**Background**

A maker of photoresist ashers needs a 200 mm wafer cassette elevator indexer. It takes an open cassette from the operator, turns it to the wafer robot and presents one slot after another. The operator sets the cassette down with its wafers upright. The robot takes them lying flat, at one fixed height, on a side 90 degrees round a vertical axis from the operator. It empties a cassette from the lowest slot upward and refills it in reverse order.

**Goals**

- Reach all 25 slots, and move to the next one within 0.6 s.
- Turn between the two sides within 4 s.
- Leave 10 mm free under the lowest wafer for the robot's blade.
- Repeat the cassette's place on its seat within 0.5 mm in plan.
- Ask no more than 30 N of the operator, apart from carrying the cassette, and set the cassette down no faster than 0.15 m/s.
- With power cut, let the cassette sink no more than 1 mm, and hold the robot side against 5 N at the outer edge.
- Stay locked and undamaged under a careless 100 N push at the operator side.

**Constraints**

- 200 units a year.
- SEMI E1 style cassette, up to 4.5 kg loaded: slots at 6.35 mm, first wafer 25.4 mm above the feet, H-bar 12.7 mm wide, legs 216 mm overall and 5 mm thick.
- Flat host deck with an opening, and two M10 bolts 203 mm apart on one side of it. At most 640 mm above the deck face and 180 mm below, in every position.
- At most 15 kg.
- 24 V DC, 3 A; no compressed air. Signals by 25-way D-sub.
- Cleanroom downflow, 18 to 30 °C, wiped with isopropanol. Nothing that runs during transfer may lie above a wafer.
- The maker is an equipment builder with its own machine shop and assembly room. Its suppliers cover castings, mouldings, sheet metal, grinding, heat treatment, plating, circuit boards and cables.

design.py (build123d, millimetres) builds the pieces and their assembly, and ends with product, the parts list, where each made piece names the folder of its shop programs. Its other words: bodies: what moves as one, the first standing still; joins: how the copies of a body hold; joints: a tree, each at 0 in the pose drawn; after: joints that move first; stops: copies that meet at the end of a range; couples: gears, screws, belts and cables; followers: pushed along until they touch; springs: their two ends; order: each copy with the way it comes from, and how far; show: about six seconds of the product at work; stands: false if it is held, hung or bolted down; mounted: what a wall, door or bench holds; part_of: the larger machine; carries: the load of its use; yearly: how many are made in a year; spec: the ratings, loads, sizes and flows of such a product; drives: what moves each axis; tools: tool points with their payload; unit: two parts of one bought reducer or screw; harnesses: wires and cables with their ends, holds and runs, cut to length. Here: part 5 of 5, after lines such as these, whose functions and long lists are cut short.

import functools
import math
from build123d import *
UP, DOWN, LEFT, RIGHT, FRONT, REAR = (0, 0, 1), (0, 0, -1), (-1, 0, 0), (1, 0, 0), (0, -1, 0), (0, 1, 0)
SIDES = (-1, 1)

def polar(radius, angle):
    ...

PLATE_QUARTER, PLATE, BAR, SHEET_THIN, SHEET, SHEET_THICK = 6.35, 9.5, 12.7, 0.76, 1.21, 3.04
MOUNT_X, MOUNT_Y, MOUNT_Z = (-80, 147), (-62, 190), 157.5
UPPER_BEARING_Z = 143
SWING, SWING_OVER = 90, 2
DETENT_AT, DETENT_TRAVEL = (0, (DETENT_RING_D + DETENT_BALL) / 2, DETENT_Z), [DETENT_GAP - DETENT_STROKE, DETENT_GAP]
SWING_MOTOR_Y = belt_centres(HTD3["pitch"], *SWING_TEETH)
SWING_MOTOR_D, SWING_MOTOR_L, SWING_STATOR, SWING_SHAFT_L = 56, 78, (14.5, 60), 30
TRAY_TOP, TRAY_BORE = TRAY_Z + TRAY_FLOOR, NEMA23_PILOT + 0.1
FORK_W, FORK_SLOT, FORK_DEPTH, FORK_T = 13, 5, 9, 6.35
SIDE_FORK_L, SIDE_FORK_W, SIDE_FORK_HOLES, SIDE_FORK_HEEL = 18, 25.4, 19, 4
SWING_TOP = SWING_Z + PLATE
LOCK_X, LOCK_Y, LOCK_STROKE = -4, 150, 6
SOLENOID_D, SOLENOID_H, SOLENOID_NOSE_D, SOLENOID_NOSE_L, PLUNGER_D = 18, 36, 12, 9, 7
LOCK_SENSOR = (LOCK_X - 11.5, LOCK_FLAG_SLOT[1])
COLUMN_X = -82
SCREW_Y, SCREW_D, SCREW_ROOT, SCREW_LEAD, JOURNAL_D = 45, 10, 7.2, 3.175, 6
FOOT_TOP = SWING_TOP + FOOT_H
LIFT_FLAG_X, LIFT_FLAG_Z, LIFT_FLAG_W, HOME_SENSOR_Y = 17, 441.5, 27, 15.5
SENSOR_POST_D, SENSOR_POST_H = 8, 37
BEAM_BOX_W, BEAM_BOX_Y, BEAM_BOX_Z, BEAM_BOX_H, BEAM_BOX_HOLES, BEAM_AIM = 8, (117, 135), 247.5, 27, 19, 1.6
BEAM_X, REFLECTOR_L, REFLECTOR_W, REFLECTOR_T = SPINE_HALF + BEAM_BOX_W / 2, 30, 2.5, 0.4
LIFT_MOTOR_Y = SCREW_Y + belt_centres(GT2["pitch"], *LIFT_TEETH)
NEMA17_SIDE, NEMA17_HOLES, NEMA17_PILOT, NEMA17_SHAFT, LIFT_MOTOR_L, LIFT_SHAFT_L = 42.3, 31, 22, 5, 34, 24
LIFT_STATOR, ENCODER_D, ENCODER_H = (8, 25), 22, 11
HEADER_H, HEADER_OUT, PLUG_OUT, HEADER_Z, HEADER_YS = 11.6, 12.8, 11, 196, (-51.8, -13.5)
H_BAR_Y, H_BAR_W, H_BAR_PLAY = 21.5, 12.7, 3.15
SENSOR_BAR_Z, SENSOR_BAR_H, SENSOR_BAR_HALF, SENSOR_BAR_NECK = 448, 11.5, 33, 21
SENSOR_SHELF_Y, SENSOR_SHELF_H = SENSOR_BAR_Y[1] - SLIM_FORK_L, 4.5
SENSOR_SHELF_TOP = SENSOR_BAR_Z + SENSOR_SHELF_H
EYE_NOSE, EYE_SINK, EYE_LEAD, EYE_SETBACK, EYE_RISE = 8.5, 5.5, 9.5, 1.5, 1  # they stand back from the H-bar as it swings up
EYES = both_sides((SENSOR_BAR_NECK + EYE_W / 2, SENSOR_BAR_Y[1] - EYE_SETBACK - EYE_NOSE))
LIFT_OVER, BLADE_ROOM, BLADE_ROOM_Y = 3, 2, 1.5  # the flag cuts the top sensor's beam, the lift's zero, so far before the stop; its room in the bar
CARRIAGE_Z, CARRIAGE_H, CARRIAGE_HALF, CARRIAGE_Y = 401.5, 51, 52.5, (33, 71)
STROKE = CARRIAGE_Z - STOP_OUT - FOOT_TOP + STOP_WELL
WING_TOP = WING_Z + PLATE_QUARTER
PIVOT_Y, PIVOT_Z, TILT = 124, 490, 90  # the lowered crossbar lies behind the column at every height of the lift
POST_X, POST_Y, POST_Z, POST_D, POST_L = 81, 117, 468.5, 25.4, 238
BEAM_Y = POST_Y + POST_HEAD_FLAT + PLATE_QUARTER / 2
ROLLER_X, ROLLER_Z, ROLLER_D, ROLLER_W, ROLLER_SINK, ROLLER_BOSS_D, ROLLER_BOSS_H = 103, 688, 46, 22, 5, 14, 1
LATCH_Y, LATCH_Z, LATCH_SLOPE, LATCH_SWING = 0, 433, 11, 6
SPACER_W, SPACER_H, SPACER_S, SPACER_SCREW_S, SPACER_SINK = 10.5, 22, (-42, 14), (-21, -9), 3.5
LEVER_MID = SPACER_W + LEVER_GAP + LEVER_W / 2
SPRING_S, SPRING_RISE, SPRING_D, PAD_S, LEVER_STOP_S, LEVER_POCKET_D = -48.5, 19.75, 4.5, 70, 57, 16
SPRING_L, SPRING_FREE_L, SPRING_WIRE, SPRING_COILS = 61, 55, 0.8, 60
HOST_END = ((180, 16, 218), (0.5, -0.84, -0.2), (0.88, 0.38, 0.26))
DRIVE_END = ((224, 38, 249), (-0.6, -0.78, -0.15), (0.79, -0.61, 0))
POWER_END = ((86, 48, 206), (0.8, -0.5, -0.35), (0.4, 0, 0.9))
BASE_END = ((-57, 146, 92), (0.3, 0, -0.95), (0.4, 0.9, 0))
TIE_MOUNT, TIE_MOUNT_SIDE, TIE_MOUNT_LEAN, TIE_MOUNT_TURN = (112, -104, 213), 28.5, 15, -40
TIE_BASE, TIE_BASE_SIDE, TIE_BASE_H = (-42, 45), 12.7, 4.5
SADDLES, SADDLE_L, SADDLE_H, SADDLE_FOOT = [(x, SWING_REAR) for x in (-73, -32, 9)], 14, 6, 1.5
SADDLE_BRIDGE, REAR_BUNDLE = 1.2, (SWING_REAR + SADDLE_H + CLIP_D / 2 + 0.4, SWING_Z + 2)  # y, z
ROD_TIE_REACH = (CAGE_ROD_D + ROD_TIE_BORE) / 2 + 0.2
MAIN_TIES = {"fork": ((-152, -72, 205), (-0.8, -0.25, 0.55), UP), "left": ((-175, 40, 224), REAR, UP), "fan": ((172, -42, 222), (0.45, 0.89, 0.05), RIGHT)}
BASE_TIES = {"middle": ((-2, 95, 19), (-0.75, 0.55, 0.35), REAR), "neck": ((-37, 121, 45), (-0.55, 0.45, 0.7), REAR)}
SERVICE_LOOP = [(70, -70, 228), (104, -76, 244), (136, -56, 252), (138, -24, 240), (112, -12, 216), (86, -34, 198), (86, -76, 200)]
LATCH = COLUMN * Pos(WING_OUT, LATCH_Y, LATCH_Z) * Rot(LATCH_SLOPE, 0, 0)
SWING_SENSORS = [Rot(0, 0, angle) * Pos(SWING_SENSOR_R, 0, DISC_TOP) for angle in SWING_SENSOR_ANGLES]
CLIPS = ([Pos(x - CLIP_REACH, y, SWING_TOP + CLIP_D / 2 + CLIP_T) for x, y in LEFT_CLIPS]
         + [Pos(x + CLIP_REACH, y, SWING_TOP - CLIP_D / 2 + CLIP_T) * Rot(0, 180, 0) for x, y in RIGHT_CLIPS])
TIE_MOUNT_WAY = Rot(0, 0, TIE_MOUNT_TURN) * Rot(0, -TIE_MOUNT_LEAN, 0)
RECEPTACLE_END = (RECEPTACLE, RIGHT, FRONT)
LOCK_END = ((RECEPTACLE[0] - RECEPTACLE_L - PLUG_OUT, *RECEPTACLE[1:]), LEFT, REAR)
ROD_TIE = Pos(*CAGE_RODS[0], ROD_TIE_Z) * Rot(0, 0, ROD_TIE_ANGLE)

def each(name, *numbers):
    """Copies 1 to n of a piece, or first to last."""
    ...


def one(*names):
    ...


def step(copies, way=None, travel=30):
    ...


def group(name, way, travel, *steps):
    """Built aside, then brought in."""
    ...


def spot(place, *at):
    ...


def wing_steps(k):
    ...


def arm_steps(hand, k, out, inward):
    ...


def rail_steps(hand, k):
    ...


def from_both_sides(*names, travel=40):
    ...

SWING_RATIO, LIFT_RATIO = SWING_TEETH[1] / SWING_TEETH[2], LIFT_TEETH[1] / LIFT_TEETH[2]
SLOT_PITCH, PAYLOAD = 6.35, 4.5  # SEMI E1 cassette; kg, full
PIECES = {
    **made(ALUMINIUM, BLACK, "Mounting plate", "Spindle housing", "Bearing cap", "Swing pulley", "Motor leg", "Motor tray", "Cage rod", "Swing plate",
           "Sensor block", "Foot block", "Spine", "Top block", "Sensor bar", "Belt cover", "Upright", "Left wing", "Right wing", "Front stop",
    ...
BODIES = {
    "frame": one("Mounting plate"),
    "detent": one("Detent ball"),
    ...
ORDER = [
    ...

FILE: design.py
    step(each("Cage rod", 3), DOWN, 160), step(each("Cage rod screw", 3), UP),
    *group("sensor disc", DOWN, 40,
           step("Sensor disc-1"), step(each("Swing sensor", 3), UP), step(each("Swing sensor screw", 6), DOWN), step(each("Swing sensor nut", 6), UP)),
    step(each("Disc screw", 3), DOWN),
    *group("column", UP, 80,
           step("Swing plate-1"), step("Hub-1", UP), step(each("Hub screw", 4), UP, 50), step(each("Levelling screw", 2), UP, 40),
           step("Tie base-1", UP), step(each("Tie saddle", 3), REAR), step(each("Saddle screw", 3), REAR),
           *group("lock guide", DOWN, 50, step("Lock guide-1"), step("Lock flag-1", FRONT)),
           step(one("Lock solenoid", "Lock plunger"), UP, 60), step("Lock pin-1", DOWN, 40),
           step("Sensor block-1", UP, 45), step("Lock sensor-1", UP), step(each("Lock sensor screw", 2), UP, 50),
           step(one("Lift motor", "Lift encoder", "Lift motor shaft"), UP, 70), step(each("Lift motor washer", 4), DOWN, 50), step(each("Lift motor screw", 4), DOWN, 50),
           *group("screw unit", UP, 90,
                  step("Foot block-1"), step(["Foot bearing outer-2", "Foot bearing inner-2"], DOWN), step(one("Foot bearing outer", "Foot bearing inner"), DOWN),
                  step("Lead screw-1", UP, 60)),
           step(each("Foot washer", 2), UP, 60), step(each("Foot screw", 2), UP, 60),
           step("Pulley spacer-1", DOWN, 45), step("Screw pulley-1", DOWN, 40), step("Screw end nut-1", DOWN),
           step("Lift pulley screw-1", RIGHT), step("Lift pulley screw-2", REAR, 20),
           step("Lift pinion-1", DOWN), step("Lift pulley screw-3", RIGHT), step("Lift pulley screw-4", REAR),
           step(each("Guide rod", 2), UP, 260), step(each("Guide foot screw", 2), DOWN, 55),
           {"put": ["Lift belt-1"], "in_place": "wound"},  # the endless belt goes on with its two flanged pulleys, and the motor is then drawn back
           step(each("Sensor post", 2), UP), step("Home sensor-1", UP), step(each("Home sensor screw", 2), UP, 60),
           *group("carriage", UP, 90,  # it is wound down by turning the lead screw
                  step("Carriage-1"), step(each("Wing pin", 4), UP), step(each("Linear bush", 2), UP, 60), step("Bush keeper-1", REAR), step(each("Keeper screw", 2), UP),
                  step("Lead nut-1", DOWN), step("Lead nut screw-1", REAR), step("Stop nut-1", DOWN), step("Stop screw-1", DOWN), step("Stop nut-2", UP), step("Stop screw-2", UP),
                  step("Lift flag-1", FRONT), step(each("Lift flag washer", 2), FRONT), step(each("Lift flag screw", 2), FRONT)),
           *group("spine", REAR, 80, step("Spine-1"), step("Cradle sensor-1", RIGHT), step(each("Cradle sensor screw", 2), RIGHT)),
           step(each("Spine foot screw", 2), DOWN, 55),
           *group("column head", UP, 30, step("Top block-1"), step(one("Top bearing outer", "Top bearing inner"), DOWN)),
           step(each("Top block screw", 4), UP),
           step("Belt cover-1", DOWN, 40), step(each("Cover screw", 2), DOWN, 50),
           *group("board unit", FRONT, 100,
                  step("Upright-1"), step([*each("Standoff", 4), "Earth standoff-1"], RIGHT), step("Earth washer-1", LEFT),
                  step(each("Standoff screw", 5), LEFT), step(each("Standoff extension", 4), RIGHT),
                  *group("board", RIGHT, 50, step("Control board-1"), step(one("Driver module", "Signal header"), LEFT), step("Board header-1", LEFT)),
                  step(each("Board screw", 5), RIGHT), step("Heat sink-1", UP, 50), step(each("Heat sink screw", 2), UP, 55), step("Module screw-1", LEFT),
                  *group("sensor head", REAR, 40,
                         step("Sensor bar-1"), step("Top sensor-1", DOWN), step(each("Top sensor screw", 2), DOWN),
                         step(one("Wafer sensor", "Cassette sensor"), UP), step(each("Wafer sensor screw", 2), UP)),
                  step(each("Sensor bar screw", 2), REAR, 40)),
           step(each("Upright washer", 2), DOWN, 55), step(each("Upright screw", 2), DOWN, 55)),
    step("Spindle screw-1", UP, 40),
    *group("left wing", UP, 60, step("Left wing-1"), *wing_steps(1)),
    *group("right wing", UP, 90,
           step("Right wing-1"), step("Latch bracket-1", DOWN), step(each("Latch bracket screw", 2), UP), *wing_steps(2),
           *group("latch stop", DOWN, 30, step("Latch stop block-1"), step("Latch stop pin-1", RIGHT)),
           step(each("Latch block washer", 2), DOWN), step(each("Latch block screw", 2), DOWN),
           *group("latch", RIGHT, 40,
                  step("Latch spacer-1"), step("Spring anchor-1", tuple(Plane(LATCH).y_dir)), step(each("Anchor screw", 2), tuple(Plane(LATCH).y_dir)),
                  *group("lever", RIGHT, 30,
                         step("Latch lever-1"), step("Spring nut-1", tuple(-Plane(LATCH).z_dir)), step("Spring nut-2", tuple(Plane(LATCH).z_dir)),
                         step(["Strike pad-1", "Spring screw-2"], tuple(Plane(LATCH).z_dir)),
                         step(one("Pad screw", "Spring screw"), tuple(-Plane(LATCH).z_dir), 45), step("Lever tip screw-1", tuple(-Plane(LATCH).y_dir))),
                  step("Latch pivot screw-1", RIGHT), step(each("Latch spring", 2), RIGHT)),
           step(each("Latch spacer screw", 2), LEFT)),
    step(each("Wing screw", 4), UP),

    *group("cradle", UP, 40,  # it is built on the bench, and the pivot blocks slide onto its hinges from both sides
           step("Lower crossbar-1"), *arm_steps("Left", 1, LEFT, RIGHT), *arm_steps("Right", 2, RIGHT, LEFT), step(each("Lower crossbar screw", 4), REAR),
           step(one("Left post", "Right post"), FRONT, 60), step(each("Post screw", 4), FRONT, 60),
           *group("upper crossbar", REAR, 30, step("Upper crossbar-1"), step("Reflector-1", DOWN)), step(each("Upper crossbar screw", 4), REAR),
           *from_both_sides("Roller axle", "Roller", "Roller washer", "Roller screw"),
           *rail_steps("Left", 1), *rail_steps("Right", 2), step(each("Rail screw", 2), DOWN), step(each("Shoe plunger", 2), LEFT),
           step("Left pivot block-1", LEFT), step("Right pivot block-1", RIGHT)),
    step(each("Pivot block washer", 4), DOWN), step(each("Pivot block lock washer", 4), DOWN), step(each("Pivot block screw", 4), DOWN),
    step(each("Hinge screw", 2), UP),
    step(one("Signal plug", "Board plug"), LEFT, 100),
    step(each("Cable clip", 5), UP), step(each("Clip washer", 5), UP), step(each("Clip screw", 5), UP),
    step(one("Host plug", "Host plug shell"), UP), step(one("Drive plug", "Power plug", "Tie mount"), UP), step("Drive receptacle-1", LEFT),
    step("Lock receptacle-1", REAR), step("Lock plug-1", LEFT),
    {"put": [*one("Plug tie", "Rod tie"), *each("Bundle tie black", 3), *each("Bundle tie blue", 2)], "in_place": "tied"},
]

# Supply: 24 V DC, 3 A from the host, cut by its stop button, through the power plug and main harness to J2 and the board's fuse; its door interlock comes with it.
# The board makes 5 V, 0.5 A for its logic, the eight sensors and the encoder. Commands and status pass by the D-sub and J1.
# Lift motor, 1.2 A a phase: driver module, column harness. Its encoder: J7, screened cable; the host counts it against the steps and stops on a stall.
# Top, home, lock, wafer and cassette sensors: board inputs; column, head and cassette sensor harnesses. No wire crosses the H-bar's passage.
# The top, home and wafer sensors conduct while they are clear, so a broken lead stops the lift as a flag or a wafer does. The lift finds its zero upward, at the top sensor.
# Swing motor, 1 A a phase, and swing sensors: the board's second driver and inputs, J2, drive plug, and, once the unit is in its deck, drive receptacle and base harness.
# The front swing sensor sees the load position. The side ones share the transfer line: the right one serves this unit, the left one a unit of the other hand.
# The pin locks the load position. At transfer the detent alone centres and holds the swing: its motor has current only while it may run and the pin is up.
# Cradle sensor, 24 V 15 mA behind the solenoid's fuse: J8, column harness. It conducts while the cradle lies on its stops; without it neither lift, swing nor lock runs.
# Lock solenoid, 0.29 A: the board's low-side switch, J2, main harness, inline plug, lock harness.
# The swing's phases, the step and direction lines and the encoder's channels have screened cables; their screens end on ground pins at the board that carry nothing else.
# Earth: power plug, J2, the board's middle mounting pad, brass standoff; toothed washers cut through the anodising of upright, swing plate and foot block.
SWING_PHASES, LIFT_PHASES = ([f"{motor}_{phase}" for phase in ("A1", "A2", "B1", "B2")] for motor in ("SWING", "LIFT"))
PHASE_COLOURS = ("red", "blue", "green", "black")
SWING_SIGNALS = ("TRANSFER", "TRANSFER", "LOAD")
COMMANDS = ("ENABLE", "LIFT_STEP", "LIFT_DIR", "SWING_STEP", "SWING_DIR", "UNLOCK")
SENSORS = ("TOP_CLEAR", "HOME_CLEAR", "UNLOCKED", "WAFER_CLEAR", "CASSETTE", "LOAD", "TRANSFER")
CHANNELS = ("ENCODER_A", "ENCODER_B")
LOCK_NETS = ("LOCK_24V", "LOCK_RETURN")
CRADLE_NETS = (LOCK_NETS[0], "GND", "SEATED")  # J8
HOST_NETS = ("GND", *COMMANDS, *[f"{name}_OUT" for name in (*SENSORS, *CHANNELS, "SEATED")], "GND")  # J1
STEP_NETS, COUNT_NETS = COMMANDS[1:5], tuple(f"{name}_OUT" for name in CHANNELS)
SUPPLY_NETS = (*SWING_PHASES, "+5V", "GND", *SWING_SIGNALS, "+24V", "INTERLOCK", "GND", "GND", "PE", *LOCK_NETS)  # J2
ENCODER_NETS = ("+5V", "GND", *CHANNELS, "GND")  # J7


def curve(count, *points):
    """Points at even steps along a smooth line through the given ones."""
    line = Edge.make_spline([Vector(point) for point in points])
    return [tuple(round(v, 1) for v in line @ (k / count)) for k in range(count + 1)]


def plug_end(copy, by, end):
    at, out, row = end
    return {"on": copy, "drawn": copy, "by": by, "at": at, "out": out, "row": row}


def lead(copy, at, out):
    return {"on": copy, "by": "lead", "at": at, "out": out}


def board_end(ref, **more):
    return {"board": "Control board-1", "ref": ref, **more}


def eye_lead(copy, x, y):
    return lead(copy, (COLUMN_X + x, y - EYE_LEAD, SENSOR_SHELF_TOP), DOWN)


def tied(piece, ties):
    return {name: {"by": f"{piece}-{k}", "at": at, "along": along} for k, (name, (at, along, head)) in enumerate(ties.items(), 1)}


def sensor_wires(sensor, signal, plug, *pins, supply="+5V"):
    return [[net, f"{plug}.{pin}", f"{sensor}.{k}", f"AWG26 {colour}", 0.03]
            for k, net, pin, colour in zip((1, 2, 3), (supply, "GND", signal), pins, ("red", "blue", "black"))]


def screened(mm2, d, start, end, pins, nets, amps, drain):
    """Each core has the same pin at both ends; drain gives the screen's pins."""
    cores = [[net, *[str(pins.index(net) + 1)] * 2, colour, amps] for net, colour in zip(nets, PHASE_COLOURS)]
    return {"kind": f"{len(nets)}x{mm2} screened PTFE robot cable", "d": d, "from": start, "to": end, "cores": [*cores, ["GND", *map(str, drain), "screen"]]}


HARNESSES = [
    {"name": "Main",
     "ends": {"j1": board_end("J1", drawn="Signal plug-1", by="Mini-Fit 2x9", out=LEFT),
              "j2": board_end("J2", drawn="Board plug-1", by="Mini-Fit 2x8", out=LEFT),
              "host": plug_end("Host plug-1", "D-sub 25", HOST_END),
              "drive": plug_end("Drive plug-1", "Mini-Fit 2x6", DRIVE_END),
              "power": plug_end("Power plug-1", "Mini-Fit 2x3", POWER_END),
              "lock": plug_end("Lock plug-1", "Mini-Fit 2", LOCK_END)},
     "holds": {**{f"c{k}": {"by": f"Cable clip-{k}", "at": spot(place, 0, 0, 0), "along": REAR} for k, place in enumerate(CLIPS, 1)},
               **{f"t{k}": {"tie": f"Tie saddle-{k}", "at": (SADDLES[k - 1][0], *REAR_BUNDLE), "along": RIGHT} for k in (1, 3)},
               **tied("Bundle tie black", MAIN_TIES),
               "rear": {"at": (-8, 187, 209), "along": RIGHT},
               "pad": {"tie": "Tie mount-1", "at": TIE_MOUNT, "along": spot(TIE_MOUNT_WAY, *RIGHT)}},
     "runs": [{"via": ["j1", 75, (-112, HEADER_YS[0], HEADER_Z), (-135, -63, 197), "fork"], "cover": "white sleeve"},
              {"via": ["j2", 110, (-112, HEADER_YS[1], HEADER_Z), (-128, -28, 192), (-132, -54, 190), "fork"], "cover": "white sleeve"},
              {"via": ["fork", 51, (-169, -66, 219), "c1", 83.2, "left"], "cover": "white sleeve"},
              {"via": ["left", 63.2, "c2", 146, (-152, 150, 218), (-108, 179, 211), "t1", 65.2, "rear", 17.1, "t3", 116, (46, 165, 210), "c3", 71.3, "c4", 72.3, "c5"],
               "cover": "braid"},
              {"via": ["c5", 365, *SERVICE_LOOP, "pad"], "cover": "braid"},
              {"via": ["pad", 111, (152, -98, 221), "fan"], "cover": "braid"},
              {"via": ["rear", 99, *curve(16, (-16, 193, 203), (-30, 197, 199), (-56, 199, 198), (-71, 199, 197), (-78, 199, 203), (-72, 198, 210), (-66, 198, 210)), "lock"],
               "cover": "white sleeve", "dressed": True},
              {"via": ["fan", 65, (186, -12, 219), "host"], "cover": "white sleeve"},
              {"via": ["fan", 102, (196, 0, 234), "drive"], "cover": "white sleeve"},
              {"via": ["fan", 150, (172, 0, 202), (136, 26, 194), "power"], "cover": "white sleeve"}],
     "cables": [screened(0.25, 3.8, "j2", "drive", SUPPLY_NETS, SWING_PHASES, 1, (13, 12)),
                screened(0.14, 3.2, "j1", "host", HOST_NETS, STEP_NETS, 0.1, (18, 18)), screened(0.14, 2.8, "j1", "host", HOST_NETS, COUNT_NETS, 0.1, (18, 19))],
     "wires": [*[[net, f"j1.{k}", f"host.{k}", f"AWG{22 if net.endswith('_OUT') else 20} flex white", 0.1]
                 for k, net in enumerate(HOST_NETS[:-1], 1) if net not in STEP_NETS + COUNT_NETS],
               *[[net, f"j2.{k}", f"drive.{k}", "AWG20 flex grey", 0.1] for k, net in enumerate(("+5V", "GND", *SWING_SIGNALS), 5)],
               ["+5V", "j2.5", "drive.10", "AWG24 flex grey", 0.03], ["GND", "j2.6", "drive.11", "AWG24 flex grey", 0.03],
               ["+24V", "j2.10", "power.1", "AWG18 flex red", 3], ["INTERLOCK", "j2.11", "power.3", "AWG18 flex orange", 0.1],
               ["GND", "j2.12", "power.4", "AWG18 flex black", 3], ["PE", "j2.14", "power.6", "AWG18 flex green-yellow"],
               *[[net, f"j2.{14 + k}", f"lock.{k}", "AWG22 flex white", 0.29] for k, net in enumerate(LOCK_NETS, 1)]]},
    {"name": "Lock",
     "ends": {"plug": plug_end("Lock receptacle-1", "Mini-Fit 2", RECEPTACLE_END),
              "coil": lead("Lock solenoid-1", (LOCK_X, LOCK_Y, SWING_TOP + SOLENOID_H), UP)},
     "runs": [{"via": ["plug", 147, *curve(14, (-14, 198, 211), (4, 196, 215), (26, 184, 219), (36, 166, 225), (21, 156, 243), (8, 152, 261), (1, 150, 266), (-4, 150, 261)), "coil"],
               "cover": "white sleeve", "dressed": True}],
     "wires": [[net, f"plug.{k}", f"coil.{k}", "AWG22 white", 0.29] for k, net in enumerate(LOCK_NETS, 1)]},
    {"name": "Base",
     "ends": {"plug": plug_end("Drive receptacle-1", "Mini-Fit 2x6", BASE_END),
              "motor": lead("Swing motor-1", spot(Pos(0, SWING_MOTOR_Y, TRAY_TOP), *polar(SWING_MOTOR_D / 2, -65), SWING_MOTOR_L - 10), (*polar(1, -65), 0)),
              **{f"s{k}": lead(f"Swing sensor-{k}", spot(place, 0, side * FORK_T / 2, 4), way)
                 for k, place, side, way in zip((1, 2, 3), SWING_SENSORS, (1, -1, 1), (REAR, REAR, RIGHT))}},
     "holds": {"rod": {"by": "Rod tie-1", "at": spot(ROD_TIE, ROD_TIE_REACH, 0, 0), "along": DOWN},
               "right": {"at": (42, 56, 11), "along": (-0.6, 0.8, -0.1)},
               **tied("Bundle tie blue", BASE_TIES)},
     "runs": [{"via": ["motor", 130, (24, 52, 128), (46, 33, 88), "rod", 60, (55, 32, 24), "right", 62, "middle", 52, "neck", 61, "plug"], "cover": "white sleeve"},
              {"via": ["s1", 60, "right"], "cover": "sleeve"},
              {"via": ["s2", 120, (-30, 45, 9), (6, 78, 12), "middle"], "cover": "sleeve"},
              {"via": ["s3", 115, (18, -32, 9), (25, 0, 9), (36, 26, 9), "right"], "cover": "sleeve"}],
     "wires": [*[[net, f"plug.{k}", f"motor.{k}", f"AWG22 600 V {colour}", 1] for k, (net, colour) in enumerate(zip(SWING_PHASES, PHASE_COLOURS), 1)],
               *[wire for k, net in enumerate(SWING_SIGNALS, 1) for wire in sensor_wires(f"s{k}", net, "plug", *((10, 11) if k == 3 else (5, 6)), 6 + k)]]},
    {"name": "Column",
     "ends": {"j3": board_end("J3"), "j4": board_end("J4"), "j7": board_end("J7"), "j8": board_end("J8"),
              "cradle": lead("Cradle sensor-1", (COLUMN_X + BEAM_X, BEAM_Y, BEAM_BOX_Z - BEAM_BOX_H / 2), DOWN),
              "motor": lead("Lift motor-1", (COLUMN_X + NEMA17_SIDE / 2, LIFT_MOTOR_Y, SWING_TOP + LIFT_MOTOR_L - 6), RIGHT),
              "encoder": lead("Lift encoder-1", (COLUMN_X + ENCODER_D / 2 + 2, LIFT_MOTOR_Y, SWING_TOP + LIFT_MOTOR_L + ENCODER_H / 2), RIGHT),
              "home": lead("Home sensor-1", (COLUMN_X + LIFT_FLAG_X, HOME_SENSOR_Y - SIDE_FORK_HEEL, FOOT_TOP + SENSOR_POST_H + FORK_T / 2), FRONT),
              "lock": lead("Lock sensor-1", (LOCK_SENSOR[0] - SIDE_FORK_HEEL, LOCK_SENSOR[1], SWING_TOP + BAR + FORK_T / 2), LEFT)},
     "holds": {"front": {"at": (-48, -30, 226), "along": REAR},
               "base": {"tie": "Tie base-1", "at": (*TIE_BASE, SWING_TOP + TIE_BASE_H + 2.6), "along": REAR},
               "rear": {"at": (-44, 76, 226), "along": REAR}},
     "runs": [{"via": via, "cover": "twisted"} for via in (
         ["j3", 48, "front"], ["j4", 50, "front"], ["j7", 60, "front"], ["front", 78, (-45, 5, 223), "base", 32, "rear"], ["front", 70, (-54, -10, 255), "home"],
         ["rear", 42, (-42, 92, 238), "motor"], ["rear", 64, (-42, 98, 244), "encoder"], ["rear", 70, (-44, 120, 236), "lock"],
         ["j8", 34, "front"], ["rear", 72, (-48, 112, 222), (-55, 128, 223), "cradle"])],
     "cables": [screened(0.08, 2.6, "j7", "encoder", ENCODER_NETS, ENCODER_NETS[:4], 0.03, (5, 5))],
     "wires": [*[[net, f"j3.{k}", f"motor.{k}", f"AWG24 {colour}", 1.2] for k, (net, colour) in enumerate(zip(LIFT_PHASES, PHASE_COLOURS), 1)],
               *sensor_wires("home", "HOME_CLEAR", "j4", 1, 2, 3), *sensor_wires("lock", "UNLOCKED", "j4", 4, 5, 6),
               *sensor_wires("cradle", "SEATED", "j8", 1, 2, 3, supply=CRADLE_NETS[0])]},
    {"name": "Head",
     "ends": {"j5": board_end("J5"), "wafer": eye_lead("Wafer sensor-1", *EYES[1]),
              "top": lead("Top sensor-1", (COLUMN_X + LIFT_FLAG_X, SENSOR_SHELF_Y, SENSOR_BAR_Z - FORK_T / 2), FRONT)},
     "runs": [{"via": via, "cover": "twisted", "dressed": True} for via in (
         ["j5", 68, *curve(10, (-57, -61, 458), (-55, -54, 453), (-60, -40, 447), (-65, -16, 445)), "top"],
         ["j5", 75, *curve(12, (-57, -61, 458), (-53, -54, 452), (-54, -38, 444), (-55, -16, 440), (-55, -8, 444)), "wafer"])],
     "wires": [*sensor_wires("top", "TOP_CLEAR", "j5", 1, 2, 3), *sensor_wires("wafer", "WAFER_CLEAR", "j5", 4, 5, 6)]},
    {"name": "Cassette sensor",
     "ends": {"sensor": eye_lead("Cassette sensor-1", *EYES[0]), "j6": board_end("J6", out=LEFT)},
     "runs": [{"via": ["j6", 41, (-100, -4, 439), "sensor"], "cover": "twisted"}],
     "wires": sensor_wires("sensor", "CASSETTE", "j6", 1, 2, 3)},
]

product = {
    "name": "200 mm wafer cassette elevator indexer",
    "yearly": 200,
    "part_of": "photoresist asher",
    "stands": False,
    "mounted": one("Mounting plate"),
    "pieces": PIECES,
    "bodies": BODIES,
    "joins": [
        ["Swing stop pin-1", "Swing pulley-1", "press"], ["Drive pin-1", "Spindle-1", "press"], ["Latch stop pin-1", "Latch stop block-1", "press"],
        ["Spindle bearing outer-2", "Spindle housing-1", "press"],  # the nut clamps both inner rings, and the lower outer ring floats
        ["Top bearing outer-1", "Top block-1", "press"],  # the screw's upper journal floats in the inner ring
        *[[part, "Carriage-1", "press"] for part in each("Linear bush", 2) + each("Wing pin", 4)], ["Tie base-1", "Swing plate-1", "glue"], ["Rod tie-1", "Cage rod-1", "tie"],
        ["Plug tie-1", "Tie saddle-2", "tie"], ["Plug tie-1", "Lock receptacle-1", "tie"], ["Lock plug-1", "Lock receptacle-1", "snap"],
        *[[part, "Control board-1", "solder"] for part in one("Driver module", "Signal header", "Board header")],  # by their pins, which aren't drawn
        *[[f"{name}-{k}", f"{hand} arm-1", "press"] for k, hand in ((1, "Left"), (2, "Right")) for name in ("Hinge barrel", "Tilt stop pin")],
        ["Reflector-1", "Upper crossbar-1", "glue"],
        ["Signal plug-1", "Signal header-1", "snap"], ["Board plug-1", "Board header-1", "snap"],
    ],
    "joints": [
        {"name": "swing", "type": "hinge", "on": "frame", "moves": "turret", "at": (0, 0, UPPER_BEARING_Z), "axis": UP,
         "range": [-SWING_OVER, SWING + SWING_OVER], "after": {"lock": LOCK_STROKE}},
        {"name": "swing motor", "type": "hinge", "on": "frame", "moves": "swing rotor", "at": (0, SWING_MOTOR_Y, TRAY_TOP), "axis": UP},
        {"name": "lock", "type": "slide", "on": "turret", "moves": "lock pin", "at": (LOCK_X, LOCK_Y, SWING_TOP), "axis": UP, "range": [0, LOCK_STROKE]},
        {"name": "lift", "type": "slide", "on": "turret", "moves": "platform", "at": (COLUMN_X, SCREW_Y, CARRIAGE_Z), "axis": UP, "range": [-STROKE, 0]},
        {"name": "lift screw", "type": "hinge", "on": "turret", "moves": "lead screw", "at": (COLUMN_X, SCREW_Y, SWING_TOP), "axis": UP},
        {"name": "lift motor", "type": "hinge", "on": "turret", "moves": "lift rotor", "at": (COLUMN_X, LIFT_MOTOR_Y, SWING_TOP), "axis": UP},
        {"name": "tilt", "type": "hinge", "on": "platform", "moves": "cradle", "at": (COLUMN_X, PIVOT_Y, PIVOT_Z), "axis": LEFT, "range": [0, TILT]},
        {"name": "detent", "type": "slide", "on": "frame", "moves": "detent", "at": DETENT_AT, "axis": REAR, "range": DETENT_TRAVEL},
        *[{"name": name, "type": "hinge", "on": "cradle", "moves": name, "at": (COLUMN_X + side * ROLLER_X, POST_Y, ROLLER_Z), "axis": RIGHT}
          for name, side in zip(("left roller", "right roller"), SIDES)],
        # The lever meets a strike of the host, and its two springs centre it
        {"name": "latch", "type": "hinge", "on": "platform", "moves": "latch lever", "at": spot(LATCH, LEVER_MID, 0, 0), "axis": RIGHT, "range": [-LATCH_SWING, LATCH_SWING]},
    ],
    "stops": [
        *[{"joint": "swing", "at": at, "between": ["Swing stop pin-1", "Bearing cap-1"]} for at in (-SWING_OVER, SWING + SWING_OVER)],
        *[{"joint": "lock", "at": at, "between": ["Lock plunger-1", "Lock solenoid-1"]} for at in (0, LOCK_STROKE)],
        {"joint": "lift", "at": -STROKE, "between": ["Stop screw-1", "Foot block-1"]},
        {"joint": "lift", "at": 0, "between": ["Stop screw-2", "Top block-1"]},
        {"joint": "tilt", "at": 0, "between": ["Rail-2", "Rail stop screw-2"]},
        {"joint": "tilt", "at": TILT, "between": ["Tilt stop pin-2", "Right pivot block-1"]},
        *[{"joint": "latch", "at": side * LATCH_SWING, "between": ["Latch lever-1", "Latch stop pin-1"]} for side in SIDES],
        *[{"joint": "detent", "at": at, "between": ["Detent ball-1", "Detent plunger-1"]} for at in DETENT_TRAVEL],
    ],
    "followers": [{"joint": "detent", "between": ["Detent ball-1", "Detent ring-1"], "toward": -1}],
    "couples": [
        {"follows": "swing motor", "drive": "swing", "ratio": SWING_RATIO, "between": ["Swing pinion-1", "Swing pulley-1"], "belt": "Swing belt-1"},
        {"follows": "lift screw", "drive": "lift", "ratio": -360 / SCREW_LEAD, "between": ["Lead screw-1", "Lead nut-1"], "unit": True},
        {"follows": "lift motor", "drive": "lift screw", "ratio": LIFT_RATIO, "between": ["Lift pinion-1", "Screw pulley-1"], "belt": "Lift belt-1"},
    ],
    # The swing is rated at half of its motor's holding torque; the lift at the 26 N that its belt bears steadily, through a screw of 36% efficiency, which locks itself
    "drives": [
        {"joint": "swing", "by": ["Swing motor-1", "Swing motor shaft-1"], "rated": 3.3, "peak": 6, "speed": 45, "brake": False},
        {"joint": "lift", "by": ["Lift motor-1", "Lift motor shaft-1"], "rated": 230, "peak": 380, "speed": 20, "brake": False},
        {"joint": "lock", "by": ["Lock solenoid-1", "Lock plunger-1"], "rated": 2.5, "peak": 6, "speed": 60, "brake": False},
    ],
    "springs": [{"copy": f"Latch spring-{k}", "from": ["platform", spot(LATCH, LEVER_MID, SPACER_S[1], side * SPRING_RISE)],
                 "to": ["latch lever", spot(LATCH, LEVER_MID, SPACER_S[1] - SPRING_L, side * SPRING_RISE)]} for k, side in zip((1, 2), SIDES)],
    "tools": [{"on": "Carriage-1", "at": (COLUMN_X, H_BAR_Y, WING_TOP), "payload_kg": PAYLOAD}],
    "carries": [{"on": one("Left wing", "Right wing"), "newtons": 45}, {"on": each("Cassette shoe", 2), "newtons": 45}],  # standing, and as the tilt begins
    "harnesses": HARNESSES,
    "order": ORDER,
    "show": [
        {"move": {"tilt": TILT, "left roller": TILT, "right roller": TILT}, "seconds": 0.8}, {"move": {"tilt": 0, "left roller": 0, "right roller": 0}, "seconds": 0.8},
        {"move": {"lock": LOCK_STROKE}, "seconds": 0.2}, {"move": {"swing": SWING}, "seconds": 2},
        *[{"move": {"lift": -LIFT_OVER - slots * SLOT_PITCH}, "seconds": seconds} for slots, seconds in ((1, 0.5), (2, 0.4), (25, 2))],
        {"move": {"lift": 0, "swing": 0}, "seconds": 2}, {"move": {"lock": 0}, "seconds": 0.2},
    ],
    "spec": {
        "grams": 12500,
        "size": [None, None, 711],
        "wafer": 200, "volts": 24, "watts": 72, "range_c": [18, 30],
        "mates": [["Motor tray-1", "NEMA 23 mount"], ["Swing plate-1", "NEMA 17 mount"], ["Host plug shell-1", "D-sub 25"],
                  ["Right wing-1", "SEMI E1 cassette seat", (COLUMN_X, H_BAR_Y, WING_TOP), UP], ["Mounting plate-1", "deck face", (0, 0, MOUNT_Z), DOWN]],
    },
}
